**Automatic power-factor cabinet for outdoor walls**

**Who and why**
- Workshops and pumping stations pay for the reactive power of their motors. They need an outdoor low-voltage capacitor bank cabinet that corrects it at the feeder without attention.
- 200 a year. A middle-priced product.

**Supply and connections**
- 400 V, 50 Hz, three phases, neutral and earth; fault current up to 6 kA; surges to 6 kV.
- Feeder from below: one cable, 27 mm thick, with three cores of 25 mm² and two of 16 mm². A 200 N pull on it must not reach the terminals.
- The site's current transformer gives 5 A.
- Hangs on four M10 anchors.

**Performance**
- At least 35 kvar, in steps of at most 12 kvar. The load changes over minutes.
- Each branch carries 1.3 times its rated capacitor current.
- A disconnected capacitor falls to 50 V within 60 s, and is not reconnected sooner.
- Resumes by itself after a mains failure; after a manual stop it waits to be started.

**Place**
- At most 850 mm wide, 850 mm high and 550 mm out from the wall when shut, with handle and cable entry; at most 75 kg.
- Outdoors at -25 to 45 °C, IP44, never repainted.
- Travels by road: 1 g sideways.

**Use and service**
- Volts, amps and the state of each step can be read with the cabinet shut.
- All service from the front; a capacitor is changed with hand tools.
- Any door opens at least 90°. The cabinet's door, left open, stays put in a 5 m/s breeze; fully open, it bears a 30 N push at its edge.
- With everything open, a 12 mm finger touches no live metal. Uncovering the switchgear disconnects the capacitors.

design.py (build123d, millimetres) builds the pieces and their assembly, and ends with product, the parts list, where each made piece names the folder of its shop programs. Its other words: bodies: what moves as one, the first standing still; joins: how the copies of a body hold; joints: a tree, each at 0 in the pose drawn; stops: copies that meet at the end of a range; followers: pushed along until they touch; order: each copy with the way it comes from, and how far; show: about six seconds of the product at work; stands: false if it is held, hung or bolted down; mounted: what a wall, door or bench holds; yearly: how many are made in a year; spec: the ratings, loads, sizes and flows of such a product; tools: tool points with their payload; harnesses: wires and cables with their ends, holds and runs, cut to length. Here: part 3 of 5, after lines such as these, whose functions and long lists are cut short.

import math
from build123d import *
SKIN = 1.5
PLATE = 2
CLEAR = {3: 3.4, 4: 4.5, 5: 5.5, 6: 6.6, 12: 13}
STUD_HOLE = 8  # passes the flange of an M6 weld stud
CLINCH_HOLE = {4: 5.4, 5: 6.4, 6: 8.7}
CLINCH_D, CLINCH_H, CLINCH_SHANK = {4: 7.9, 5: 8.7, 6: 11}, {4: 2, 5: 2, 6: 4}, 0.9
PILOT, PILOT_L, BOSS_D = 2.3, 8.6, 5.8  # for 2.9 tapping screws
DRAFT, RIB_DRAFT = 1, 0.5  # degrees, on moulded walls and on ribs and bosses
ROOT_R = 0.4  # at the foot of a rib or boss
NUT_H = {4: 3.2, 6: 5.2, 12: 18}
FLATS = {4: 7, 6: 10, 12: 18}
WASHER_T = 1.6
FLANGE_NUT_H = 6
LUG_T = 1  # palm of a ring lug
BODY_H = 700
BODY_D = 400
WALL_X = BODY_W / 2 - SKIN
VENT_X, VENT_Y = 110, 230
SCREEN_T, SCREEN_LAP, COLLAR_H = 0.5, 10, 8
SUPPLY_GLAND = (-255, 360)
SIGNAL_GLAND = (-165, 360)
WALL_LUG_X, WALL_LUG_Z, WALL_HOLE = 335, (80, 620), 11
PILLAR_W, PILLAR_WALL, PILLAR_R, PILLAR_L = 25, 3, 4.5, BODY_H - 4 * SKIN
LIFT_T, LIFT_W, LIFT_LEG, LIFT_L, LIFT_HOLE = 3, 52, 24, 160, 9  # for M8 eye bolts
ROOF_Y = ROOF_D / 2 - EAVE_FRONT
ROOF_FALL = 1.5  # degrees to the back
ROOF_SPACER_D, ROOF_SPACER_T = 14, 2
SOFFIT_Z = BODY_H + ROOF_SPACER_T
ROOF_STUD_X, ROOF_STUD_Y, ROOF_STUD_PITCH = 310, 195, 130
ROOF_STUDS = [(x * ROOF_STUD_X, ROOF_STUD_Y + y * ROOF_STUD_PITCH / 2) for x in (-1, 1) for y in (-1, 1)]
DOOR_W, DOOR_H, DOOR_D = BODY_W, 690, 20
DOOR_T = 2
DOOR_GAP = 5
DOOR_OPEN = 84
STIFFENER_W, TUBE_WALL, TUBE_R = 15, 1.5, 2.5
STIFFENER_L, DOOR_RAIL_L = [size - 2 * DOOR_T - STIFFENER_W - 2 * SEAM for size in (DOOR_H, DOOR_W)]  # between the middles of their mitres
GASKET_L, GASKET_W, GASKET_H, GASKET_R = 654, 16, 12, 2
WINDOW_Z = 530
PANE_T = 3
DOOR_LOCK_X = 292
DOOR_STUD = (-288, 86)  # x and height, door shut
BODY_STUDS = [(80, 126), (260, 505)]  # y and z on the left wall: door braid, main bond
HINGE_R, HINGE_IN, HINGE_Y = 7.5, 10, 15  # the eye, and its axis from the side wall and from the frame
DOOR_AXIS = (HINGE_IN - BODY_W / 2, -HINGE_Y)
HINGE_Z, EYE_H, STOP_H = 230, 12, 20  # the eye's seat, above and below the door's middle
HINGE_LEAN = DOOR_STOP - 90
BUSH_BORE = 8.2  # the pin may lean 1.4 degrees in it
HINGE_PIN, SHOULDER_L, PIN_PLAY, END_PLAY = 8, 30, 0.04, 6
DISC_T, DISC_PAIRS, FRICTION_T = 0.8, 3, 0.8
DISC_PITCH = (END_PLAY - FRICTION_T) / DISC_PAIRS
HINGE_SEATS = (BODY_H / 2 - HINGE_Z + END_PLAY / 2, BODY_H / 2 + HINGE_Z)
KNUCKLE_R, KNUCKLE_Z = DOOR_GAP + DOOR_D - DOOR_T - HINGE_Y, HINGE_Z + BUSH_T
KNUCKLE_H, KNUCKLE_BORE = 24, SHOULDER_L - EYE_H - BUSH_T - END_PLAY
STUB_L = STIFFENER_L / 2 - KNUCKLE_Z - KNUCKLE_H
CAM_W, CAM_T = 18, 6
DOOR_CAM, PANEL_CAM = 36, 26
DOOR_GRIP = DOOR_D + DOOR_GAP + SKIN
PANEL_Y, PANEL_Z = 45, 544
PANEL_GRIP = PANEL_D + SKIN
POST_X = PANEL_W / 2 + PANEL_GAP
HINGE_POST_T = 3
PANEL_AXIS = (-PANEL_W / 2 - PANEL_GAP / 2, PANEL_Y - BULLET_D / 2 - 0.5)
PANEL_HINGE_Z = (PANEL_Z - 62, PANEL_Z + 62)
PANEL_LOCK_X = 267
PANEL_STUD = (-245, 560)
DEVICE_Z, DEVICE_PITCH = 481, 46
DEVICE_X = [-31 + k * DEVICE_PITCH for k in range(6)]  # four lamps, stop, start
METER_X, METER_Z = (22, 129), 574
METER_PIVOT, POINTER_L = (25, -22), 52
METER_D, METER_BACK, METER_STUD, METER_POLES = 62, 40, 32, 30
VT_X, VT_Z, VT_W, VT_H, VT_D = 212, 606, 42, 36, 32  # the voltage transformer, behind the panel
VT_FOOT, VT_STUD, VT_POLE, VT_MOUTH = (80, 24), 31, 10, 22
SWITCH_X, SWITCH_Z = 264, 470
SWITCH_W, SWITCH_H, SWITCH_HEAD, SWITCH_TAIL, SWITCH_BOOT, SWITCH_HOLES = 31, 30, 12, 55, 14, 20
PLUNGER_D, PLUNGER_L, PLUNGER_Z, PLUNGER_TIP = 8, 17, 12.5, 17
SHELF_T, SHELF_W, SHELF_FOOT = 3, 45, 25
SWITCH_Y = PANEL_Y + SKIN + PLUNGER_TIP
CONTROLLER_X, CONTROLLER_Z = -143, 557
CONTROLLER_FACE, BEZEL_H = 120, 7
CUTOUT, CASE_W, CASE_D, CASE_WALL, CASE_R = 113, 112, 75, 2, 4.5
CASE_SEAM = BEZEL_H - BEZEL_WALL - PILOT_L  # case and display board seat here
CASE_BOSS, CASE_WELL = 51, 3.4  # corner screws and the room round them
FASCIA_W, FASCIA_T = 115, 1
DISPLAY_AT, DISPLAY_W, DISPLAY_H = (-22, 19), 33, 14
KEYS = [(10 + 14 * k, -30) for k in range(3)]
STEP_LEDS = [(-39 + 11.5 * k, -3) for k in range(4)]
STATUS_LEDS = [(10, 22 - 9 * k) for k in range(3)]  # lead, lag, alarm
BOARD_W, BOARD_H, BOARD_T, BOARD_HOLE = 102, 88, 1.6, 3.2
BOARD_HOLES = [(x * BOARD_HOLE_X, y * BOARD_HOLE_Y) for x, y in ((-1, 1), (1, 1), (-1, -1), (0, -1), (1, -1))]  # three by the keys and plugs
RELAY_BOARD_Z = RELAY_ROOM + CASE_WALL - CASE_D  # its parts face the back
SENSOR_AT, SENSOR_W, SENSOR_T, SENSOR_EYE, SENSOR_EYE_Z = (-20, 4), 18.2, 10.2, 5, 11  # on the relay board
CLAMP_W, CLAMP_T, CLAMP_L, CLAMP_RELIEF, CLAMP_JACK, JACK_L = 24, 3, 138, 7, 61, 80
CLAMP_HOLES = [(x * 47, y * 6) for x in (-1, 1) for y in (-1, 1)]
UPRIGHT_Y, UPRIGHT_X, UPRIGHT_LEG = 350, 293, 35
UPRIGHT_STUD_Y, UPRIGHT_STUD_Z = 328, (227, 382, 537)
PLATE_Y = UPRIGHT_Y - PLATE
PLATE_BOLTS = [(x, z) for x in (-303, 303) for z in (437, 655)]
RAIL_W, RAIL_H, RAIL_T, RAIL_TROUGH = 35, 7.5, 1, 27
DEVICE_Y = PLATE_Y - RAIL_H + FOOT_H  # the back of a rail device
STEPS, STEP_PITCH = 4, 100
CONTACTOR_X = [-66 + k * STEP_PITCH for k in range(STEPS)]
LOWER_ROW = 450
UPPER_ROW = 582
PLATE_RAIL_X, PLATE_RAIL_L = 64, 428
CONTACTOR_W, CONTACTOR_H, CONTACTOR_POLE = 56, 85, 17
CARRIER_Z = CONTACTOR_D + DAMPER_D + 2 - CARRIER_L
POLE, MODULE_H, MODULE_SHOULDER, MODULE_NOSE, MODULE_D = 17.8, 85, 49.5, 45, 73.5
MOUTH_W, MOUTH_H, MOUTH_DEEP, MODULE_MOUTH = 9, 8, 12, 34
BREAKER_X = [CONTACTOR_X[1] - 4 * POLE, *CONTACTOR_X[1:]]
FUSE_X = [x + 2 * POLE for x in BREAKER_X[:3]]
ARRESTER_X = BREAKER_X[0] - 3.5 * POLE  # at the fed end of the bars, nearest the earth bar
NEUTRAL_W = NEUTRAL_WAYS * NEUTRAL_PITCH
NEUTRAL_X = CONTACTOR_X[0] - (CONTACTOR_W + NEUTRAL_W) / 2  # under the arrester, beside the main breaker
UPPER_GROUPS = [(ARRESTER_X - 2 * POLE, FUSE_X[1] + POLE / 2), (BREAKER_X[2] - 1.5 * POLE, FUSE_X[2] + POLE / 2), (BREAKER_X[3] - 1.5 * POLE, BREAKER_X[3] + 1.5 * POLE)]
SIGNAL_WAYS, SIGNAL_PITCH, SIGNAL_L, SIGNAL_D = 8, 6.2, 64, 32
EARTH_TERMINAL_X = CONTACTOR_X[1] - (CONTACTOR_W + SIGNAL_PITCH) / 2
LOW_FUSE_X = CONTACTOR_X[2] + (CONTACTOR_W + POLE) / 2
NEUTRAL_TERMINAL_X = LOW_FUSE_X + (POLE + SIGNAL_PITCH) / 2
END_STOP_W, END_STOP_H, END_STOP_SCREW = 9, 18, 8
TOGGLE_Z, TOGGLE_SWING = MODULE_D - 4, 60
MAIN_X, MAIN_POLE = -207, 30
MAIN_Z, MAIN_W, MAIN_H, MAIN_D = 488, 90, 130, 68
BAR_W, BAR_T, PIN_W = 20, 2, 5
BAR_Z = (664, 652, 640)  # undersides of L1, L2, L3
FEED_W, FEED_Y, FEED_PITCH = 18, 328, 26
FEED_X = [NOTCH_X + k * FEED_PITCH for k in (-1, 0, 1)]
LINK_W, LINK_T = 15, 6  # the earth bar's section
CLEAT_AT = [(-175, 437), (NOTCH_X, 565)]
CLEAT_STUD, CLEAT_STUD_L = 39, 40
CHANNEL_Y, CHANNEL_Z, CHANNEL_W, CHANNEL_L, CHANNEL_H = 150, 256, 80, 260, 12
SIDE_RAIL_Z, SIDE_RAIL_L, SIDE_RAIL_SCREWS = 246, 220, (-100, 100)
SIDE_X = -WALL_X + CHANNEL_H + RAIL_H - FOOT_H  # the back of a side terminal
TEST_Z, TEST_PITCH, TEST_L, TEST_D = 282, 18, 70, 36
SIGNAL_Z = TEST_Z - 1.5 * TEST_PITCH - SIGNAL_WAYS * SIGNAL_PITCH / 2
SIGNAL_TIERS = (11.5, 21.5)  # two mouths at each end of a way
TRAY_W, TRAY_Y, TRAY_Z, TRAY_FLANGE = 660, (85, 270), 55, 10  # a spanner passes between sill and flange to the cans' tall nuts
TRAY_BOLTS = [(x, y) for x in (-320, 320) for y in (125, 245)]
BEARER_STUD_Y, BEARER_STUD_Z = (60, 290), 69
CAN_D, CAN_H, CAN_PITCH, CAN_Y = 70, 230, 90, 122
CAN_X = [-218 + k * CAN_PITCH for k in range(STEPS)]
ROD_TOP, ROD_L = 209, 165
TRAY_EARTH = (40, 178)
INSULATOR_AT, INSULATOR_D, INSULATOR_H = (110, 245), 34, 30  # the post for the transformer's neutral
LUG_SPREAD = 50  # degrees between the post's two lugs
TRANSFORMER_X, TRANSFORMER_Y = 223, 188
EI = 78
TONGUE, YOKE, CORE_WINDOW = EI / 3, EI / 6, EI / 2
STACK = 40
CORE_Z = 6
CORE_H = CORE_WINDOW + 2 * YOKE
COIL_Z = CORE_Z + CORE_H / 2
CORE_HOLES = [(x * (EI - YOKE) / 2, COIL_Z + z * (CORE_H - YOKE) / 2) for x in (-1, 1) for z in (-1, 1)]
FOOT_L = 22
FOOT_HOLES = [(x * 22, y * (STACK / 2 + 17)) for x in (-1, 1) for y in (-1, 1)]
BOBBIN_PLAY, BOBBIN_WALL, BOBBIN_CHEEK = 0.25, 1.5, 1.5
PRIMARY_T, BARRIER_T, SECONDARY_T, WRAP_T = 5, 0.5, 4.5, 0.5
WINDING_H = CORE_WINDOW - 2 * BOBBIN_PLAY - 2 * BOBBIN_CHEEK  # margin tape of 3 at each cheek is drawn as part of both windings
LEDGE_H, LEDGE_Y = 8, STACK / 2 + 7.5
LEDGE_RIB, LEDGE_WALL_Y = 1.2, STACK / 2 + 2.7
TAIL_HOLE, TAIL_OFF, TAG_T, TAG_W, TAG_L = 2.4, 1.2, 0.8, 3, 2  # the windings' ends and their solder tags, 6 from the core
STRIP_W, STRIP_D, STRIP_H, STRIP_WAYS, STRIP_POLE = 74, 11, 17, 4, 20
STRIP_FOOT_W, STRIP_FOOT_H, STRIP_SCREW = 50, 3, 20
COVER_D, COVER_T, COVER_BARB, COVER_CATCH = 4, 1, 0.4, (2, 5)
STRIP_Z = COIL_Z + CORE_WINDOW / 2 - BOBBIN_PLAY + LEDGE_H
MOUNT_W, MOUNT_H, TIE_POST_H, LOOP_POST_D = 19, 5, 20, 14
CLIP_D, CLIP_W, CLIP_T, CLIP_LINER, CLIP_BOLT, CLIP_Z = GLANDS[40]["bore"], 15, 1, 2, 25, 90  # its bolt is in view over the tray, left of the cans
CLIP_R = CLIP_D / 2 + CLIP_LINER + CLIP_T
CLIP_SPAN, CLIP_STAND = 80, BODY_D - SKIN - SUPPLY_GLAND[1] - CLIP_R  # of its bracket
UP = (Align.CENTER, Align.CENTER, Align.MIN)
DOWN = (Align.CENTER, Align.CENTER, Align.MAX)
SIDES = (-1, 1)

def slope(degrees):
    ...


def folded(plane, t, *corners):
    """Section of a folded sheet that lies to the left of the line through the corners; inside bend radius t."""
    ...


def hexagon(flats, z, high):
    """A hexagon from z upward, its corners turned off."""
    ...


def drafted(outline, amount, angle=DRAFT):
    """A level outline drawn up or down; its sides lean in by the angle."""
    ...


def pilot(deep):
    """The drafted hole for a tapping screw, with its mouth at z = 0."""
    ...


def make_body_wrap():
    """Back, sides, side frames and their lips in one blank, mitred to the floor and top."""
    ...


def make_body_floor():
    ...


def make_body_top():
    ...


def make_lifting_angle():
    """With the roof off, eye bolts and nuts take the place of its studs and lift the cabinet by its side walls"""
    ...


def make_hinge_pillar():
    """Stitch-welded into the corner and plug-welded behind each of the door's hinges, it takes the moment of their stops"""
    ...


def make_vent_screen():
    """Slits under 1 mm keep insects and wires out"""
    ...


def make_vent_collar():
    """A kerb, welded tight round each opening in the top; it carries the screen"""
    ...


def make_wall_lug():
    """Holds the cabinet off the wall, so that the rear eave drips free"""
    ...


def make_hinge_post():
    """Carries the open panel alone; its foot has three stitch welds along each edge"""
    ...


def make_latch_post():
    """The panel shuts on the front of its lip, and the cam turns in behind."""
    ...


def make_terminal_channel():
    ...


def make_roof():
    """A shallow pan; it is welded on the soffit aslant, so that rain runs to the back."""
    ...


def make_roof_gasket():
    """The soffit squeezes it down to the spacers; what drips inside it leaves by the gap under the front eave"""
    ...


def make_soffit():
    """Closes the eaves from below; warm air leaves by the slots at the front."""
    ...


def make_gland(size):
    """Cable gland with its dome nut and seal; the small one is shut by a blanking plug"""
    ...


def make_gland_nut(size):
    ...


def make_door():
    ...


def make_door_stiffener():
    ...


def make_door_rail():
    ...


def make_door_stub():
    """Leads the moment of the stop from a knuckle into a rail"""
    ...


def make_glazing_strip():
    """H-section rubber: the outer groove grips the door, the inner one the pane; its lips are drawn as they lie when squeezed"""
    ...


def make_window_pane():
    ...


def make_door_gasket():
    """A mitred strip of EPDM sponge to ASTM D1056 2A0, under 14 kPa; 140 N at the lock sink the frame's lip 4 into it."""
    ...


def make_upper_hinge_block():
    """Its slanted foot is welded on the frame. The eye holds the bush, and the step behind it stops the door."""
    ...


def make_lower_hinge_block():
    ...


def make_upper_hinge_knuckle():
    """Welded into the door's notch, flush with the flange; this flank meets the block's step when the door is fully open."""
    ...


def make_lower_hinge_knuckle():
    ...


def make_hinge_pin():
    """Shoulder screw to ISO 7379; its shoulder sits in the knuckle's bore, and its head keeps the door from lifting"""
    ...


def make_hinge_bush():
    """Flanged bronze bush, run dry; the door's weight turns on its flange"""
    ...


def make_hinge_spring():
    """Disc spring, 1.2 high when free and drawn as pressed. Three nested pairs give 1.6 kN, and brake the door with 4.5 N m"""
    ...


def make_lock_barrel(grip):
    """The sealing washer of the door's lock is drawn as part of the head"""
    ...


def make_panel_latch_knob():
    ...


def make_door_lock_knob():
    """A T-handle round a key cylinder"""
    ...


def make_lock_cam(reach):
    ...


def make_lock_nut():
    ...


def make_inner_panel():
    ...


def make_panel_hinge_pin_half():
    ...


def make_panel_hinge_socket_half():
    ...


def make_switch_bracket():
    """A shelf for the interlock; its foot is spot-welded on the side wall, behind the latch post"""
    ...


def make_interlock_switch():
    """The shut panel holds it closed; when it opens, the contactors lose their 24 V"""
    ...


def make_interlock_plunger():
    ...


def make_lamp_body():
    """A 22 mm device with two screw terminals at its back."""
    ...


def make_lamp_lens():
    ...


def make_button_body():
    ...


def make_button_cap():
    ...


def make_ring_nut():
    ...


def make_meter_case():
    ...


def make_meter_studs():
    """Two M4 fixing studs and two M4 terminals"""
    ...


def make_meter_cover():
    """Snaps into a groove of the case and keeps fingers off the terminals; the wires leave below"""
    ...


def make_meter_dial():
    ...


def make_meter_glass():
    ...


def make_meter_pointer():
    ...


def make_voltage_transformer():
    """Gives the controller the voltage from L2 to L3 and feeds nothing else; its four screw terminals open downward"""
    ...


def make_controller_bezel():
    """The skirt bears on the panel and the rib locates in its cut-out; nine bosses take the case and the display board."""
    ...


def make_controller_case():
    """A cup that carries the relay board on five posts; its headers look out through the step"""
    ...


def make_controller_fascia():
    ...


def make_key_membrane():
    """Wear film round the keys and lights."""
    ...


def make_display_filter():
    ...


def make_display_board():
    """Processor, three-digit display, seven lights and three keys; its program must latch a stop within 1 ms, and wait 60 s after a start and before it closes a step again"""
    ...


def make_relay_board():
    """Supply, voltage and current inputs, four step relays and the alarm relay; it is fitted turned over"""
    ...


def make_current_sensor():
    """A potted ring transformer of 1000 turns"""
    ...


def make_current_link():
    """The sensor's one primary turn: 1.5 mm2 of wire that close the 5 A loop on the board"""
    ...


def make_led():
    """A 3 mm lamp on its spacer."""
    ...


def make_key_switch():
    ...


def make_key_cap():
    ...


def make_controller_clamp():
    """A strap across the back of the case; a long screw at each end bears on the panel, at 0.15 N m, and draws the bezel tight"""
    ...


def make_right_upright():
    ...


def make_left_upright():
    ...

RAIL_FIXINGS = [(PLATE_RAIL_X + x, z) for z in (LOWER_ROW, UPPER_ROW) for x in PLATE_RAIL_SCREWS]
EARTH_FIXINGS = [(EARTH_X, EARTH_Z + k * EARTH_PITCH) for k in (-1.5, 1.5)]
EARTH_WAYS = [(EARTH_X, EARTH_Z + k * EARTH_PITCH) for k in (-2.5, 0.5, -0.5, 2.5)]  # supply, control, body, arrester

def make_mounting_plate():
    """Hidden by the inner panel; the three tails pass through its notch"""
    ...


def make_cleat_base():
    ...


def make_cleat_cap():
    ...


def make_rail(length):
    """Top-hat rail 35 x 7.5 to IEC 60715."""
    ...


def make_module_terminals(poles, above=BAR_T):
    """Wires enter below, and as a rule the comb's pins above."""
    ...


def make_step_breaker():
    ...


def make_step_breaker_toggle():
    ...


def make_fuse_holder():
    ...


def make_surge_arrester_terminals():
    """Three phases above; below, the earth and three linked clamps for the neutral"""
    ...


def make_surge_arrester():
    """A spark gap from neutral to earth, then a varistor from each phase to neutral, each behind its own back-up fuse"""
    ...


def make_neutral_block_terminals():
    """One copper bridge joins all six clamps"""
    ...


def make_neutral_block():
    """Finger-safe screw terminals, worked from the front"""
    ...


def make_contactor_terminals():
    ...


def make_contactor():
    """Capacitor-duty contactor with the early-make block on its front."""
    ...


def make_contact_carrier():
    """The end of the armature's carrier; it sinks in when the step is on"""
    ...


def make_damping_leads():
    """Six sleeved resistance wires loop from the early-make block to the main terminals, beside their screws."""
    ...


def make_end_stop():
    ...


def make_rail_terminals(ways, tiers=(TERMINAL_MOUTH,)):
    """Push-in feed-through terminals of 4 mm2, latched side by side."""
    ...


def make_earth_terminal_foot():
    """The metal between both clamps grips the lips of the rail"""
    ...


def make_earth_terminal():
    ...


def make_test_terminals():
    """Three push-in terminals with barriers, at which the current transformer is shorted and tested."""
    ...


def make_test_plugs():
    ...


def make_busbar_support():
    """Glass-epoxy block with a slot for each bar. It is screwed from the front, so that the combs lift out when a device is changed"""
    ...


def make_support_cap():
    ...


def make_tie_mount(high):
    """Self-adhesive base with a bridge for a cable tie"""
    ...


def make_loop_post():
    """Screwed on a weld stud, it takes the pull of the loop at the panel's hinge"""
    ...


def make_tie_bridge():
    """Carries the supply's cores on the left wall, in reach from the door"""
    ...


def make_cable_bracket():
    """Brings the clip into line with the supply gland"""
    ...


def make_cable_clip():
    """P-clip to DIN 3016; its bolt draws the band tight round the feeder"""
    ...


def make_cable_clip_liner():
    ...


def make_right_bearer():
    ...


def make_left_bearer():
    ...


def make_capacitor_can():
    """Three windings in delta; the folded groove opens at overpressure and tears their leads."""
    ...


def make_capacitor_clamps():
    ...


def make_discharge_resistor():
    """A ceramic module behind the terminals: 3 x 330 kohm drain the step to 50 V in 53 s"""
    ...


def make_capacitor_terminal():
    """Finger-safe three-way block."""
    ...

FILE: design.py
def make_transformer_foot():
    """Clamps one face of the core and stands on the tray."""
    y = STACK / 2
    with BuildPart() as foot:
        extrude(folded(Plane.YZ, SKIN, (y, CORE_Z + CORE_H), (y, 0), (y + FOOT_L, 0)), EI / 2, both=True)
        with BuildSketch(Plane.XZ.offset(-y)):
            with Locations((0, CORE_Z + YOKE - 1)):
                RectangleRounded(EI - 2 * YOKE + 1, CORE_H, 1, align=(Align.CENTER, Align.MIN))
            with Locations(*CORE_HOLES):
                Circle(CLEAR[4] / 2)
        extrude(amount=-SKIN, mode=Mode.SUBTRACT)
        with Locations(*[at for at in FOOT_HOLES if at[1] > 0]):
            Hole(CLEAR[5] / 2)
    return foot.part


def coil_layer(inner, t):
    """A ring round the core's tongue, from inner to inner + t off the iron."""
    with BuildSketch() as ring:
        RectangleRounded(TONGUE + 2 * (inner + t), STACK + 2 * (inner + t), inner + t)
        RectangleRounded(TONGUE + 2 * inner, STACK + 2 * inner, inner, mode=Mode.SUBTRACT)
    return ring.sketch


PRIMARY_AT = BOBBIN_PLAY + BOBBIN_WALL
BARRIER_AT = PRIMARY_AT + PRIMARY_T
SECONDARY_AT = BARRIER_AT + BARRIER_T
WRAP_AT = SECONDARY_AT + SECONDARY_T
TAIL_Y = [side * LEDGE_Y - TAIL_OFF for side in SIDES]  # above the secondary in front, and the primary behind


def winding_room():
    """What lies between the cheeks and round the tube; it has draft toward both sides."""
    x, y, z = TONGUE / 2 + YOKE, STACK / 2 + YOKE, WINDING_H / 2
    tube_x, tube_y, lean = TONGUE / 2 + PRIMARY_AT, STACK / 2 + PRIMARY_AT, slope(RIB_DRAFT)
    with BuildPart() as room:
        with BuildSketch(Plane.XZ):
            Polygon((0, -z), (x, -z - lean * x), (x, z + lean * x), (0, z), align=None)
            mirror(about=Plane.YZ)
        extrude(amount=y, both=True)
        with BuildSketch() as tube:
            Polygon((0, -tube_y), (tube_x, lean * tube_x - tube_y), (tube_x, tube_y - lean * tube_x), (0, tube_y), align=None)
            fillet(tube.vertices().group_by(Axis.X)[-1], PRIMARY_AT)
            mirror(about=Plane.YZ)
        extrude(amount=WINDING_H, both=True, mode=Mode.SUBTRACT)
    return room.part


def tail_holes():
    """The windings' ends pass through the upper cheek"""
    with BuildPart() as holes:
        with Locations(*[(0, y, WINDING_H / 2) for y in TAIL_Y]), GridLocations(STRIP_POLE, 0, 2, 1):
            Cylinder(TAIL_HOLE / 2, BOBBIN_CHEEK, align=UP)
    return holes.part


def make_bobbin():
    """The ledges on the upper cheek carry the terminal strips, and wall their tags off from the core."""
    top = WINDING_H / 2 + BOBBIN_CHEEK
    mouth = BOBBIN_PLAY + slope(RIB_DRAFT) * top
    with BuildSketch(Plane.XY.offset(top)) as wall:
        with Locations((0, LEDGE_WALL_Y)):
            Rectangle(2 * STRIP_SCREW + LEDGE_RIB, LEDGE_RIB)
            Rectangle(LEDGE_RIB, STRIP_D - 2, align=(Align.CENTER, Align.MIN))
            with GridLocations(2 * STRIP_SCREW, 0, 2, 1):
                Rectangle(LEDGE_RIB, LEDGE_Y - LEDGE_WALL_Y, align=(Align.CENTER, Align.MIN))
    with BuildPart() as bobbin:
        with BuildSketch():
            RectangleRounded(TONGUE + 2 * YOKE - 1, STACK + 2 * YOKE - 1, 2)
        extrude(amount=top, both=True)
        add(winding_room(), mode=Mode.SUBTRACT)
        with BuildSketch(Plane.XY.offset(-top), -Plane.XY.offset(top)):  # the bore narrows to its middle
            Rectangle(TONGUE + 2 * mouth, STACK + 2 * mouth)
        extrude(amount=top, taper=RIB_DRAFT, mode=Mode.SUBTRACT)
        with BuildSketch(Plane.XY.offset(top)):
            with GridLocations(2 * STRIP_SCREW, 2 * LEDGE_Y, 2, 2):
                Circle(BOSS_D / 2 + 0.1)
        extrude(amount=LEDGE_H, taper=RIB_DRAFT)
        with PolarLocations(0, 2):
            add(drafted(wall.sketch, LEDGE_H, RIB_DRAFT))
        cheek = bobbin.faces().filter_by_position(Axis.Z, top - 0.01, top + 0.01).sort_by(SortBy.AREA)[-1]
        fillet(cheek.inner_wires().filter_by(lambda root: abs(root.center().Y) > STACK / 2 + 1).edges(), ROOT_R)
        with Locations((0, 0, top + LEDGE_H)), GridLocations(2 * STRIP_SCREW, 2 * LEDGE_Y, 2, 2):
            add(pilot(LEDGE_H), mode=Mode.SUBTRACT)
        add(tail_holes(), mode=Mode.SUBTRACT)
    return bobbin.part


def make_primary_winding():
    with BuildPart() as winding:
        extrude(coil_layer(PRIMARY_AT, PRIMARY_T), WINDING_H / 2, both=True)
    return winding.part


def make_winding_barrier():
    with BuildPart() as barrier:
        extrude(coil_layer(BARRIER_AT, BARRIER_T), WINDING_H / 2, both=True)
    return barrier.part


def make_secondary_winding():
    with BuildPart() as winding:
        extrude(coil_layer(SECONDARY_AT, SECONDARY_T), WINDING_H / 2, both=True)
    return winding.part


def make_coil_wrap():
    with BuildPart() as wrap:
        extrude(coil_layer(WRAP_AT, WRAP_T), WINDING_H / 2, both=True)
    return wrap.part


def make_terminal_strip():
    """Four screw clamps, linked in pairs, with their mouths upward; the winding's ends are soldered to tags beneath the inner two."""
    with BuildPart() as strip:
        Box(STRIP_FOOT_W, STRIP_D, STRIP_FOOT_H, align=UP)
        with Locations((0, 0, STRIP_H)):
            Box(STRIP_W, STRIP_D, STRIP_H - STRIP_FOOT_H, align=DOWN)
            with GridLocations(2 * STRIP_SCREW, 0, 2, 1):
                CounterBoreHole(CLEAR[3] / 2, 3.5, STRIP_H - STRIP_FOOT_H)
            with GridLocations(STRIP_POLE, 0, STRIP_WAYS, 1):
                Box(5, 5, 8, align=DOWN, mode=Mode.SUBTRACT)
        add([make_terminal_strip_screws(), make_terminal_strip_cover()], mode=Mode.SUBTRACT)
    return strip.part


def make_terminal_strip_screws():
    with BuildPart() as screws:
        for d, length in ((7, 2.5), (4, -3)):  # head and shank
            with BuildSketch(Plane.XZ.offset(STRIP_D / 2)):
                with Locations((0, STRIP_H - 5)), GridLocations(STRIP_POLE, 0, STRIP_WAYS, 1):
                    Circle(d / 2)
            extrude(amount=length)
        with Locations((0, -STRIP_D / 2 - 2.5, STRIP_H - 5)):
            Box(STRIP_W, 2, 1, mode=Mode.SUBTRACT)
        with Locations((0, (TAG_T - STRIP_D) / 2, STRIP_H - 5)), GridLocations(2 * STRIP_POLE, 0, 2, 1):  # links
            Box(STRIP_POLE, TAG_T, TAG_W)
        with BuildSketch(*[Plane.YZ.offset(side * STRIP_POLE / 2) for side in SIDES]):  # solder tags
            y, tag, floor, screw = STRIP_D / 2 - 1, TAG_W / 2, STRIP_H - 8, STRIP_H - 5
            Polygon((-tag, -TAG_L), (tag, -TAG_L), (tag, floor), (2 - y, floor), (2 - y, screw), (-y, screw), (-y, floor - 2), (-tag, floor - 2), align=None)
        extrude(amount=TAG_T / 2, both=True)
    return screws.part


def make_terminal_strip_cover():
    """Keeps fingers off the screws, and its skirt off the tags; an arm snaps on each end of the strip."""
    high, (long, wide) = STRIP_H - STRIP_FOOT_H, COVER_CATCH
    x, y, middle = STRIP_W / 2, STRIP_D / 2 - 1, Plane.XY.offset(STRIP_H - high / 2)
    with BuildPart() as cover:
        with Locations((0, -STRIP_D / 2, middle.origin.Z)):
            Box(STRIP_W + 2 * COVER_T, COVER_D, high, align=(Align.CENTER, Align.MAX, Align.CENTER))
            Box(STRIP_W - 2 * COVER_T, COVER_D - COVER_T, high - 2 * COVER_T, align=(Align.CENTER, Align.MAX, Align.CENTER), mode=Mode.SUBTRACT)
        chamfer(cover.edges().group_by(Axis.Y)[0], 0.6)
        with Locations((0, -STRIP_D / 2, STRIP_FOOT_H)):
            Box(STRIP_FOOT_W, COVER_T, STRIP_FOOT_H + LEDGE_H + BOBBIN_CHEEK, align=(Align.CENTER, Align.MAX, Align.MAX))
        with BuildSketch(middle):
            Polygon((x, -STRIP_D / 2), (x + COVER_T, -STRIP_D / 2), (x + COVER_T, y), (x, y), (x - COVER_BARB, y - long), (x, y - long), align=None)
            mirror(about=Plane.YZ)
        extrude(amount=wide / 2, both=True)
    return cover.part


# ---------------------------------------------------------------- fasteners


def make_hex_bolt(length):
    """ISO 4017 M6."""
    with BuildPart() as bolt:
        Cylinder(6 / 2, length, align=DOWN)
        chamfer(bolt.edges().sort_by(Axis.Z)[0], 0.6)
        add(hexagon(FLATS[6], 0, 4))
    return bolt.part


def make_washer_bolt(length):
    """DIN 6900-5 M6; its captive conical washer is drawn pressed flat."""
    with BuildPart() as bolt:
        Cylinder(12 / 2, WASHER_T, align=UP)
        with Locations((0, 0, WASHER_T)):
            add(make_hex_bolt(length))
    return bolt.part


def make_pan_screw(d, length):
    """ISO 7045, or a 2.9 tapping screw."""
    head, high = {2.9: (5.5, 2.4), 4: (8, 3.1), 5: (9.5, 3.7)}[d]
    with BuildPart() as screw:
        Cylinder(head / 2, high, align=UP)
        fillet(screw.edges().sort_by(Axis.Z)[-1], high / 2)
        with Locations((0, 0, high)), PolarLocations(0, 2, 0, 180):
            Box(head / 2, d / 5, high, mode=Mode.SUBTRACT)
        point, tip = (2.3, 0.3) if d == 2.9 else (0.12 * d, 0.38 * d)
        Cylinder(d / 2, length - point, align=DOWN)
        with Locations((0, 0, -length)):
            Cone(tip, d / 2, point, align=UP)
    return screw.part


def make_socket_screw(length):
    """ISO 4762 M4."""
    with BuildPart() as screw:
        Cylinder(4 / 2, length, align=DOWN)
        chamfer(screw.edges().sort_by(Axis.Z)[0], 0.45)
        Cylinder(7 / 2, 4, align=UP)
        with BuildSketch(Plane.XY.offset(4)):
            RegularPolygon(3 / 2, 6, major_radius=False)
        extrude(amount=-2.2, mode=Mode.SUBTRACT)
    return screw.part


def make_nut(d):
    """ISO 4032; the M12 is the tall nut of DIN 6330."""
    with BuildPart() as nut:
        add(hexagon(FLATS[d], 0, NUT_H[d]))
        Hole(d / 2)
    return nut.part


def make_nylon_nut():
    """ISO 10511 M4."""
    with BuildPart() as nut:
        add(hexagon(FLATS[4], 0, NUT_H[4]))
        Cylinder(6.6 / 2, 5, align=UP)
        chamfer(nut.edges().sort_by(Axis.Z)[-1], 0.5)
        Hole(4 / 2)
    return nut.part


def make_flange_nut():
    """DIN 6923 M6; its teeth bite through to bond the parts."""
    with BuildPart() as nut:
        add(hexagon(FLATS[6], 0, FLANGE_NUT_H))
        Cylinder(14.2 / 2, 1.1, align=UP)
        Hole(6 / 2)
    return nut.part


def make_washer(bore, outside, t):
    with BuildPart() as washer:
        Cylinder(outside / 2, t, align=UP)
        Hole(bore / 2)
    return washer.part


def make_weld_stud(length):
    """ISO 13918 PT M6."""
    with BuildPart() as stud:
        Cylinder(7.5 / 2, 1, align=UP)
        chamfer(stud.edges().sort_by(Axis.Z)[-1], 0.25)
        Cylinder(6 / 2, length, align=UP)
        chamfer(stud.edges().sort_by(Axis.Z)[-1], 0.6)
    return stud.part


def make_clinch_nut(d):
    with BuildPart() as nut:
        Cylinder(CLINCH_D[d] / 2, CLINCH_H[d], align=UP)
        Cylinder(CLINCH_HOLE[d] / 2, CLINCH_SHANK, align=DOWN)
        Hole(d / 2)
    return nut.part


def make_clinch_stud(length):
    """M4; its head lies flush in the sheet."""
    with BuildPart() as stud:
        Cylinder(4 / 2, length, align=UP)
        chamfer(stud.edges().sort_by(Axis.Z)[-1], 0.45)
    return stud.part


def make_rod():
    with BuildPart() as rod:
        Cylinder(6 / 2, ROD_L, align=DOWN)
        chamfer(rod.edges().sort_by(Axis.Z)[0], 0.6)
    return rod.part


# ---------------------------------------------------------------- places


def facing(x, y, z):
    """The piece's z points to the front, its y upward."""
    return Location((x, y, z), (90, 0, 0))


def on_wall(side, y, z, off=0):
    """The piece's z points inward from a side wall."""
    return Location((side * (WALL_X - off), y, z), (0, -90 * side, 0))


def on_panel(x, z, off=0):
    return facing(x, PANEL_Y - off, z)


def on_plate(x, z, off=0):
    return facing(x, PLATE_Y - off, z)


def on_rail(x, z):
    return facing(x, DEVICE_Y, z)


def on_side_rail(z):
    return Location((SIDE_X, CHANNEL_Y, z), (0, 90, 0))


OVER = Rot(180, 0, 0)
ROOF = Location((0, ROOF_Y, SOFFIT_Z), (-ROOF_FALL, 0, 0))
DOOR = Pos(*DOOR_AXIS) * Rot(0, 0, -DOOR_OPEN) * facing(-DOOR_AXIS[0], -DOOR_AXIS[1] - DOOR_GAP - DOOR_D, BODY_H / 2)
HINGES = [Location((*DOOR_AXIS, z), (0, 0, -HINGE_LEAN)) for z in HINGE_SEATS]
DISCS = [HINGES[1] * Location((0, 0, (k + k % 2) * DISC_PITCH - EYE_H - END_PLAY), (180 * k, 0, 0)) * Pos(0, 0, z) for k in range(DISC_PAIRS) for z in (k % 2 * DISC_T, (1 - k % 2) * DISC_T)]
KNUCKLES = [Location((*DOOR_AXIS, BODY_H / 2 + side * KNUCKLE_Z), (0, 0, -DOOR_OPEN)) for side in SIDES]
TUBE_PLANE = DOOR * Pos(0, 0, -DOOR_T - STIFFENER_W / 2)
TUBE_X, TUBE_Y = [(size - STIFFENER_W) / 2 - DOOR_T for size in (DOOR_W, DOOR_H)]
WINDOW = DOOR * Pos(0, WINDOW_Z - BODY_H / 2, -DOOR_T / 2)
DOOR_LOCK = DOOR * Pos(DOOR_LOCK_X, 0, 0)
DOOR_EARTH = DOOR * Pos(DOOR_STUD[0], DOOR_STUD[1] - BODY_H / 2, -DOOR_T) * OVER
PANEL_LOCK = on_panel(PANEL_LOCK_X, PANEL_Z)
PANEL_EARTH = on_panel(*PANEL_STUD, -SKIN) * OVER
EARTH_STUDS = [*[on_wall(-1, y, z) for y, z in BODY_STUDS], DOOR_EARTH, PANEL_EARTH]
LOCKS = [(DOOR_LOCK, DOOR_T, DOOR_GRIP), (PANEL_LOCK, SKIN, PANEL_GRIP)]
SWITCH = Pos(SWITCH_X, SWITCH_Y, SWITCH_Z)
PLUNGER = SWITCH * facing(0, -PLUNGER_TIP, PLUNGER_Z)
CONTROLLER = on_panel(CONTROLLER_X, CONTROLLER_Z)
CASE_EARS = [CONTROLLER * Pos(x * CASE_BOSS, y * CASE_BOSS, CASE_SEAM - CASE_WALL) for x in SIDES for y in SIDES]
CLAMP = CONTROLLER * Pos(0, 0, -CASE_D)
RELAY_BOARD = CONTROLLER * Pos(0, 0, RELAY_BOARD_Z + BOARD_T) * OVER
SENSOR = RELAY_BOARD * Pos(*SENSOR_AT, BOARD_T)
METERS = [on_panel(x, METER_Z) for x in METER_X]
VT = on_panel(VT_X, VT_Z, -SKIN) * Rot(0, 180, 0)
VT_STUDS = [VT * Pos(side * VT_STUD, 0) for side in SIDES]
MAIN = on_plate(MAIN_X, MAIN_Z)
CAN_TOPS = [Pos(x, CAN_Y, TRAY_Z + CAN_H) for x in CAN_X]
TRANSFORMER = Pos(TRANSFORMER_X, TRANSFORMER_Y, TRAY_Z)
COIL = TRANSFORMER * Pos(0, 0, COIL_Z)
STRIPS = [TRANSFORMER * Rot(0, 0, turn) * Pos(0, -LEDGE_Y, STRIP_Z) for turn in (0, 180)]  # 24 V in front, 230 V behind
WALL_STUDS = [on_wall(side, UPRIGHT_STUD_Y, z) for side in SIDES for z in UPRIGHT_STUD_Z] + [on_wall(side, y, BEARER_STUD_Z) for side in SIDES for y in BEARER_STUD_Y]
FEEDS = [Pos(x, FEED_Y, z) for x, z in zip(FEED_X, BAR_Z)]
CLEATS = [on_plate(x, z, -PLATE) * OVER for x, z in CLEAT_AT]
RAIL_GROUPS = [  # row, first and last edge of each set of devices that stand side by side
    *[(LOWER_ROW, x - CONTACTOR_W / 2 - left, x + CONTACTOR_W / 2 + right) for x, (left, right) in zip(CONTACTOR_X, ((NEUTRAL_W, 0), (SIGNAL_PITCH, 0), (0, SIGNAL_PITCH + POLE), (0, 0)))],
    *[(UPPER_ROW, first, last) for first, last in UPPER_GROUPS],
]
END_STOPS = [
    *[on_rail(x, row) for row, first, last in RAIL_GROUPS for x in (first - END_STOP_W / 2, last + END_STOP_W / 2)],
    on_side_rail(SIGNAL_Z - (SIGNAL_WAYS * SIGNAL_PITCH + END_STOP_W) / 2),
    on_side_rail(TEST_Z + (3 * TEST_PITCH + END_STOP_W) / 2),
]
POST_TOP = Location((*INSULATOR_AT, TRAY_Z + INSULATOR_H), (0, 0, LUG_SPREAD / 2))
LUG_SEATS = [  # faces on which a short bolt clamps a ring lug
    *[on_plate(x, z, LINK_T) for x, z in EARTH_WAYS],
    *[at * Pos(0, 0, BAR_T) for at in FEEDS],
    Pos(*TRAY_EARTH, TRAY_Z),
    POST_TOP * Pos(0, 0, LUG_T),  # on a first lug
]
BOLT_SEATS = [
    *[on_plate(x, z) for x, z in PLATE_BOLTS],
    *[Pos(x, y, TRAY_Z) for x, y in TRAY_BOLTS],
    Pos(*INSULATOR_AT, TRAY_Z - PLATE) * OVER,
]

# Tie mounts, bridges and the feeder's clip
TRUNK_Z, OVER_MAIN_Z, LOOM_Z = 520, 578, 520

PLATE_TIES = [*[(x + STEP_PITCH / 2, TRUNK_Z) for x in CONTACTOR_X[::-1]], (-112, TRUNK_Z), (-190, OVER_MAIN_Z), (-240, OVER_MAIN_Z)]
WALL_TIES = [(-1, 220, 505), (-1, 150, 555), (-1, 235, 380), (1, 295, 180), (1, 295, 460), (1, 235, 505)]
BRIDGES = [on_wall(-1, 290, z) for z in (295, 440)]
CLIP = facing(SUPPLY_GLAND[0], SUPPLY_GLAND[1] + CLIP_R, CLIP_Z) * Rot(0, 0, 180)
PANEL_TIES = [(-180, 464), (-64, 496), *[(x + DEVICE_PITCH / 2, LOOM_Z) for x in DEVICE_X[::2]]]
POST_TIE = on_panel(-313, 480, -HINGE_POST_T) * OVER
LOOP_STUDS = [POST_TIE * Rot(0, 0, 90), on_panel(*PANEL_TIES[0], -SKIN) * OVER]

if __name__ == "__main__":
    screen, collar, wall_lug, stud, long_stud = make_vent_screen(), make_vent_collar(), make_wall_lug(), make_weld_stud(12), make_weld_stud(16)
    flange_nut, bolt, washer, washer_bolt = make_flange_nut(), make_hex_bolt(12), make_washer(6.4, 12, WASHER_T), make_washer_bolt(12)
    clinch_nut4, clinch_nut5, clinch_nut6 = [make_clinch_nut(d) for d in CLINCH_HOLE]
    nut4, nut6, nut12, spring_washer, cam_washer = make_nut(4), make_nut(6), make_nut(12), make_washer(12.2, 21.1, 2.5), make_washer(4.3, 12, 1)
    screw4x8, screw4x20, screw4x25, screw4x40, jack_screw = [make_pan_screw(4, length) for length in (8, 20, 25, 40, JACK_L)]
    screw5x8, tapping, core_screw, rod = make_pan_screw(5, 8), make_pan_screw(2.9, 9.5), make_socket_screw(50), make_rod()
    support_screw, roof_spacer, disc = make_socket_screw(75), make_washer(STUD_HOLE, ROOF_SPACER_D, ROOF_SPACER_T), make_hinge_spring()
    lifting_angle, door_rail, door_stub, hinge_pin, bush = make_lifting_angle(), make_door_rail(), make_door_stub(), make_hinge_pin(), make_hinge_bush()
    pin_half, socket_half = make_panel_hinge_pin_half(), make_panel_hinge_socket_half()
    gasket, lock_nut = make_door_gasket(), make_lock_nut()
    lamp, lens, button, button_cap, ring_nut = make_lamp_body(), make_lamp_lens(), make_button_body(), make_button_cap(), make_ring_nut()
    meter, meter_studs, dial, glass, pointer = make_meter_case(), make_meter_studs(), make_meter_dial(), make_meter_glass(), make_meter_pointer()
    key_switch, key_cap, led = make_key_switch(), make_key_cap(), make_led()
    breaker, toggle, contactor, damping = make_step_breaker(), make_step_breaker_toggle(), make_contactor(), make_damping_leads()
    fuse, end_stop, support, support_cap = make_fuse_holder(), make_end_stop(), make_busbar_support(), make_support_cap()
    one_pole, three_poles = make_module_terminals(1), make_module_terminals(3)
    contactor_poles, carrier = make_contactor_terminals(), make_contact_carrier()
    rail, cleat_base, cleat_cap, cleat_stud = make_rail(PLATE_RAIL_L), make_cleat_base(), make_cleat_cap(), make_clinch_stud(CLEAT_STUD_L)
    can, can_block = make_capacitor_can(), make_capacitor_terminal()
    can_clamps, resistor = make_capacitor_clamps(), make_discharge_resistor()
    foot, strip, strip_screws, strip_cover = make_transformer_foot(), make_terminal_strip(), make_terminal_strip_screws(), make_terminal_strip_cover()
    tie_mount, tie_post, bridge = make_tie_mount(MOUNT_H), make_tie_mount(TIE_POST_H), make_tie_bridge()
    loop_post, meter_cover, bar_bolt, nylon_nut = make_loop_post(), make_meter_cover(), make_washer_bolt(16), make_nylon_nut()
    assembly = Compound(children=[
        *[on_plate(x, z) * tie_mount for x, z in PLATE_TIES],  # Tie mount
        *[on_wall(*at) * tie_mount for at in WALL_TIES],  # Tie mount
        *[on_panel(x, z, -SKIN) * OVER * tie_post for x, z in PANEL_TIES[1:]],  # Tie post
        *[at * loop_post for at in LOOP_STUDS],  # Loop post
        *[at * bridge for at in BRIDGES],  # Tie bridge
        CLIP * Pos(0, 0, -CLIP_STAND) * make_cable_bracket(),  # Cable bracket-1
        CLIP * make_cable_clip(),  # Cable clip-1
        CLIP * make_cable_clip_liner(),  # Cable clip liner-1
        CLIP * Pos(CLIP_BOLT, 0, 2 * CLIP_T) * washer_bolt,  # Clip bolt-1
        CLIP * Pos(CLIP_BOLT, 0, -SKIN) * OVER * clinch_nut6,  # Clip nut-1

        Location() * make_body_wrap(),  # Body wrap-1
        Location() * make_body_floor(),  # Body floor-1
        Location((0, 0, BODY_H), (0, 180, 0)) * make_body_top(),  # Body top-1
        *[Pos(side * VENT_X, VENT_Y, BODY_H + COLLAR_H) * collar for side in SIDES],  # Vent collar
        *[Pos(side * VENT_X, VENT_Y, z) * screen for z in (SKIN, BODY_H + COLLAR_H) for side in SIDES],  # Vent screen
        *[Location((side * WALL_LUG_X, BODY_D, z), (0, 90 - 90 * side, 0)) * wall_lug for side in SIDES for z in WALL_LUG_Z],  # Wall lug
        *[Location((side * ROOF_STUD_X, ROOF_STUD_Y, BODY_H - SKIN), (0, 0, 90 - 90 * side)) * lifting_angle for side in SIDES],  # Lifting angle
        on_wall(-1, SKIN + PILLAR_W / 2, BODY_H / 2, PILLAR_W / 2) * make_hinge_pillar(),  # Hinge pillar-1
        Pos(-POST_X, PANEL_Y, PANEL_Z) * make_hinge_post(),  # Hinge post-1
        Pos(POST_X, PANEL_Y, PANEL_Z) * make_latch_post(),  # Latch post-1
        on_wall(-1, CHANNEL_Y, CHANNEL_Z) * make_terminal_channel(),  # Terminal channel-1
        *[at * stud for at in WALL_STUDS],  # Weld stud
        *[at * stud for at in LOOP_STUDS],  # Weld stud
        *[at * long_stud for at in EARTH_STUDS],  # Earth stud
        *[at * Pos(0, 0, 1) * nut6 for at in EARTH_STUDS],  # Earth nut
        *[at * Pos(0, 0, 1 + NUT_H[6] + LUG_T) * flange_nut for at in EARTH_STUDS],  # Earth lock nut
        *[at * Pos(0, 0, PLATE) * flange_nut for at in WALL_STUDS],  # Flange nut
        *[Pos(x, y, BODY_H - SKIN - LIFT_T) * OVER * flange_nut for x, y in ROOF_STUDS],  # Flange nut
        Pos(*SUPPLY_GLAND) * OVER * make_gland(40),  # Supply gland-1
        Pos(*SUPPLY_GLAND, SKIN) * make_gland_nut(40),  # Supply gland nut-1
        Pos(*SIGNAL_GLAND) * OVER * make_gland(20),  # Signal gland-1
        Pos(*SIGNAL_GLAND, SKIN) * make_gland_nut(20),  # Signal gland nut-1
        Pos(0, 0, BODY_H) * make_roof_gasket(),  # Roof gasket-1
        *[Pos(x, y, BODY_H) * roof_spacer for x, y in ROOF_STUDS],  # Roof spacer
        Pos(0, 0, SOFFIT_Z) * make_soffit(),  # Soffit-1
        *[Pos(x, y, SOFFIT_Z) * OVER * long_stud for x, y in ROOF_STUDS],  # Roof stud
        ROOF * make_roof(),  # Roof-1

        DOOR * make_door(),  # Door-1
        TUBE_PLANE * Location((TUBE_X, 0, 0), (0, 0, -90)) * make_door_stiffener(),  # Door stiffener-1
        *[TUBE_PLANE * Rot(0, 0, turn) * Pos(0, TUBE_Y) * door_rail for turn in (180, 0)],  # Door rail
        *[TUBE_PLANE * Rot(turn, 0, 0) * Location((-TUBE_X, (STIFFENER_L - STUB_L) / 2, 0), (0, 0, 90)) * door_stub for turn in (180, 0)],  # Door stub
        HINGES[0] * make_lower_hinge_block(),  # Lower hinge block-1
        HINGES[1] * make_upper_hinge_block(),  # Upper hinge block-1
        KNUCKLES[0] * make_lower_hinge_knuckle(),  # Lower hinge knuckle-1
        KNUCKLES[1] * make_upper_hinge_knuckle(),  # Upper hinge knuckle-1
        *[at * Rot(turn, 0, 0) * bush for at, turn in zip(HINGES, (180, 0))],  # Hinge bush
        *[at * Rot(turn, 0, 0) * Pos(0, 0, -KNUCKLE_BORE) * hinge_pin for at, turn in zip(KNUCKLES, (0, 180))],  # Hinge pin
        *[at * disc for at in DISCS],  # Hinge spring
        HINGES[1] * Pos(0, 0, -EYE_H - FRICTION_T) * make_washer(BUSH_BORE, 2 * HINGE_R, FRICTION_T),  # Friction washer-1
        *[DOOR * Rot(0, 0, turn) * Pos(0, (GASKET_L - GASKET_W) / 2, -DOOR_T - GASKET_H / 2) * gasket for turn in (0, 90, 180, 270)],  # Door gasket
        WINDOW * make_glazing_strip(),  # Glazing strip-1
        WINDOW * Pos(0, 0, -PANE_T / 2) * make_window_pane(),  # Window pane-1
        DOOR_LOCK * make_lock_barrel(DOOR_GRIP),  # Door lock barrel-1
        DOOR_LOCK * Rot(0, 0, -90) * make_door_lock_knob(),  # Door lock knob-1
        DOOR_LOCK * Location((0, 0, -DOOR_GRIP), (0, 0, -90)) * make_lock_cam(DOOR_CAM),  # Door lock cam-1
        PANEL_LOCK * make_lock_barrel(PANEL_GRIP),  # Panel latch barrel-1
        PANEL_LOCK * make_panel_latch_knob(),  # Panel latch knob-1
        PANEL_LOCK * Pos(0, 0, -PANEL_GRIP) * make_lock_cam(PANEL_CAM),  # Panel latch cam-1
        *[at * Pos(0, 0, -t) * OVER * lock_nut for at, t, grip in LOCKS],  # Barrel nut
        *[at * Pos(0, 0, -grip - CAM_T) * OVER * cam_washer for at, t, grip in LOCKS],  # Cam washer
        *[at * Pos(0, 0, -grip - CAM_T - 1) * OVER * screw4x8 for at, t, grip in LOCKS],  # Cam screw

        on_panel(0, PANEL_Z) * make_inner_panel(),  # Inner panel-1
        *[Pos(*PANEL_AXIS, z) * pin_half for z in PANEL_HINGE_Z],  # Panel hinge pin half
        *[Pos(*PANEL_AXIS, z) * socket_half for z in PANEL_HINGE_Z],  # Panel hinge socket half
        SWITCH * make_switch_bracket(),  # Switch bracket-1
        SWITCH * make_interlock_switch(),  # Interlock switch-1
        PLUNGER * make_interlock_plunger(),  # Interlock plunger-1
        *[SWITCH * Pos(side * SWITCH_HOLES / 2, 0, SWITCH_H) * screw4x40 for side in SIDES],  # Switch screw
        *[SWITCH * Pos(side * SWITCH_HOLES / 2, 0, -SHELF_T) * OVER * nylon_nut for side in SIDES],  # Switch nut
        *[on_panel(x, DEVICE_Z) * lamp for x in DEVICE_X[:STEPS]],  # Step lamp
        *[on_panel(x, DEVICE_Z) * lens for x in DEVICE_X[:STEPS]],  # Step lamp lens
        on_panel(DEVICE_X[4], DEVICE_Z) * button,  # Stop button-1
        on_panel(DEVICE_X[4], DEVICE_Z) * button_cap,  # Stop button cap-1
        on_panel(DEVICE_X[5], DEVICE_Z) * button,  # Start button-1
        on_panel(DEVICE_X[5], DEVICE_Z) * button_cap,  # Start button cap-1
        *[on_panel(x, DEVICE_Z, -SKIN) * OVER * ring_nut for x in DEVICE_X],  # Ring nut
        *[at * meter for at in METERS],  # Meter case
        *[at * meter_studs for at in METERS],  # Meter studs
        *[at * meter_cover for at in METERS],  # Meter cover
        *[at * dial for at in METERS],  # Meter dial
        *[at * glass for at in METERS],  # Meter glass
        *[at * Pos(*METER_PIVOT) * pointer for at in METERS],  # Meter pointer
        *[at * Pos(side * METER_STUD, side * METER_STUD, -SKIN) * OVER * nut4 for at in METERS for side in SIDES],  # Meter nut
        *[at * Pos(side * METER_POLES / 2, 0, -METER_BACK - LUG_T) * OVER * nut4 for at in METERS for side in SIDES],  # Meter nut
        VT * make_voltage_transformer(),  # Voltage transformer-1
        *[at * stud for at in VT_STUDS],  # Weld stud
        *[at * Pos(0, 0, PLATE) * flange_nut for at in VT_STUDS],  # Flange nut

        CONTROLLER * make_controller_bezel(),  # Controller bezel-1
        CONTROLLER * Pos(0, 0, BEZEL_H) * make_controller_fascia(),  # Controller fascia-1
        CONTROLLER * Pos(*DISPLAY_AT, BEZEL_H) * make_display_filter(),  # Display filter-1
        CONTROLLER * Pos(0, 0, BEZEL_H + FASCIA_T) * make_key_membrane(),  # Key membrane-1
        CONTROLLER * Pos(0, 0, CASE_SEAM - BOARD_T) * make_display_board(),  # Display board-1
        *[CONTROLLER * Pos(x, y, CASE_SEAM) * key_switch for x, y in KEYS],  # Key switch
        CONTROLLER * Pos(*KEYS[0], CASE_SEAM) * key_cap,  # Set key-1
        *[CONTROLLER * Pos(x, y, CASE_SEAM) * key_cap for x, y in KEYS[1:]],  # Arrow key
        *[CONTROLLER * Pos(x, y, CASE_SEAM) * led for x, y in STEP_LEDS],  # Step LED
        *[CONTROLLER * Pos(x, y, CASE_SEAM) * led for x, y in STATUS_LEDS],  # Status LED
        CONTROLLER * make_controller_case(),  # Controller case-1
        RELAY_BOARD * make_relay_board(),  # Relay board-1
        SENSOR * make_current_sensor(),  # Current sensor-1
        SENSOR * make_current_link(),  # Current link-1
        *[CONTROLLER * Pos(x, y, CASE_SEAM - BOARD_T) * OVER * tapping for x, y in BOARD_HOLES],  # Tapping screw
        *[CONTROLLER * Pos(x, y, RELAY_BOARD_Z + BOARD_T) * tapping for x, y in BOARD_HOLES],  # Tapping screw
        *[at * OVER * tapping for at in CASE_EARS],  # Tapping screw
        *[CLAMP * Pos(x, y, -CLAMP_T) * OVER * tapping for x, y in CLAMP_HOLES],  # Tapping screw
        CLAMP * make_controller_clamp(),  # Controller clamp-1
        *[CLAMP * Pos(side * CLAMP_JACK, 0) * clinch_nut4 for side in SIDES],  # Clamp nut
        *[CONTROLLER * Pos(side * CLAMP_JACK, 0, -SKIN - JACK_L) * OVER * jack_screw for side in SIDES],  # Clamp screw

        Location() * make_left_upright(),  # Left upright-1
        Location() * make_right_upright(),  # Right upright-1
        Location() * make_left_bearer(),  # Left bearer-1
        Location() * make_right_bearer(),  # Right bearer-1
        *[facing(x, UPRIGHT_Y + PLATE, z) * OVER * clinch_nut6 for x, z in PLATE_BOLTS],  # Clinch nut
        *[Pos(x, y, TRAY_Z - 2 * PLATE) * OVER * clinch_nut6 for x, y in TRAY_BOLTS],  # Clinch nut
        *[at * OVER * clinch_nut6 for at in FEEDS],  # Clinch nut
        *[on_plate(x, z, -PLATE) * OVER * clinch_nut6 for x, z in EARTH_FIXINGS],  # Clinch nut
        Pos(*TRAY_EARTH, TRAY_Z - PLATE) * OVER * clinch_nut6,  # Bond nut-1
        *[at * washer for at in BOLT_SEATS],  # Washer
        *[at * Pos(0, 0, WASHER_T) * bolt for at in BOLT_SEATS],  # Bolt
        *[on_plate(x, z, LINK_T) * bar_bolt for x, z in EARTH_FIXINGS],  # Bar bolt
        *[at * Pos(0, 0, LUG_T) * washer_bolt for at in LUG_SEATS],  # Terminal bolt

        Pos(0, PLATE_Y, 0) * make_mounting_plate(),  # Mounting plate-1
        on_plate(PLATE_RAIL_X, LOWER_ROW) * rail,  # Lower rail-1
        on_plate(PLATE_RAIL_X, UPPER_ROW) * rail,  # Upper rail-1
        on_wall(-1, CHANNEL_Y, SIDE_RAIL_Z, CHANNEL_H) * make_rail(SIDE_RAIL_L),  # Side rail-1
        *[on_plate(x, z, RAIL_T) * screw5x8 for x, z in RAIL_FIXINGS],  # Rail screw
        *[on_wall(-1, CHANNEL_Y, SIDE_RAIL_Z + z, CHANNEL_H + RAIL_T) * screw5x8 for z in SIDE_RAIL_SCREWS],  # Rail screw
        *[on_plate(x, z, -PLATE) * OVER * clinch_nut5 for x, z in RAIL_FIXINGS],  # Rail nut
        *[on_wall(-1, CHANNEL_Y, SIDE_RAIL_Z + z, CHANNEL_H - PLATE) * OVER * clinch_nut5 for z in SIDE_RAIL_SCREWS],  # Channel nut
        *[on_rail(x, LOWER_ROW) * contactor for x in CONTACTOR_X],  # Contactor
        *[on_rail(x, LOWER_ROW) * contactor_poles for x in CONTACTOR_X],  # Contactor terminals
        *[on_rail(x, LOWER_ROW) * Pos(0, 0, CARRIER_Z) * carrier for x in CONTACTOR_X],  # Contact carrier
        *[on_rail(x, LOWER_ROW) * damping for x in CONTACTOR_X],  # Damping leads
        *[on_rail(x, UPPER_ROW) * breaker for x in BREAKER_X],  # Step breaker
        *[on_rail(x, UPPER_ROW) * three_poles for x in BREAKER_X],  # Step breaker terminals
        *[on_rail(x, UPPER_ROW) * Location((0, 0, TOGGLE_Z), (-TOGGLE_SWING / 2, 0, 0)) * toggle for x in BREAKER_X],  # Step breaker toggle
        *[on_rail(x, UPPER_ROW) * fuse for x in FUSE_X],  # Control fuse
        *[on_rail(x, UPPER_ROW) * one_pole for x in FUSE_X],  # Control fuse terminals
        on_rail(LOW_FUSE_X, LOWER_ROW) * fuse,  # Secondary fuse-1
        on_rail(LOW_FUSE_X, LOWER_ROW) * make_module_terminals(1, MOUTH_H),  # Secondary fuse terminals-1
        on_rail(ARRESTER_X, UPPER_ROW) * make_surge_arrester(),  # Surge arrester-1
        on_rail(ARRESTER_X, UPPER_ROW) * make_surge_arrester_terminals(),  # Surge arrester terminals-1
        on_rail(NEUTRAL_X, LOWER_ROW) * make_neutral_block(),  # Neutral block-1
        on_rail(NEUTRAL_X, LOWER_ROW) * make_neutral_block_terminals(),  # Neutral block terminals-1
        on_rail(EARTH_TERMINAL_X, LOWER_ROW) * make_earth_terminal(),  # Earth terminal-1
        on_rail(EARTH_TERMINAL_X, LOWER_ROW) * make_earth_terminal_foot(),  # Earth terminal foot-1
        on_rail(NEUTRAL_TERMINAL_X, LOWER_ROW) * make_rail_terminals(1),  # Neutral terminal-1
        on_side_rail(TEST_Z) * make_test_terminals(),  # Test terminals-1
        on_side_rail(TEST_Z) * make_test_plugs(),  # Test plugs-1
        on_side_rail(SIGNAL_Z) * make_rail_terminals(SIGNAL_WAYS, SIGNAL_TIERS),  # Signal terminals-1
        *[at * end_stop for at in END_STOPS],  # End stop
        *[at * Pos(0, END_STOP_SCREW, END_STOP_H + 1) * screw4x20 for at in END_STOPS],  # End stop screw
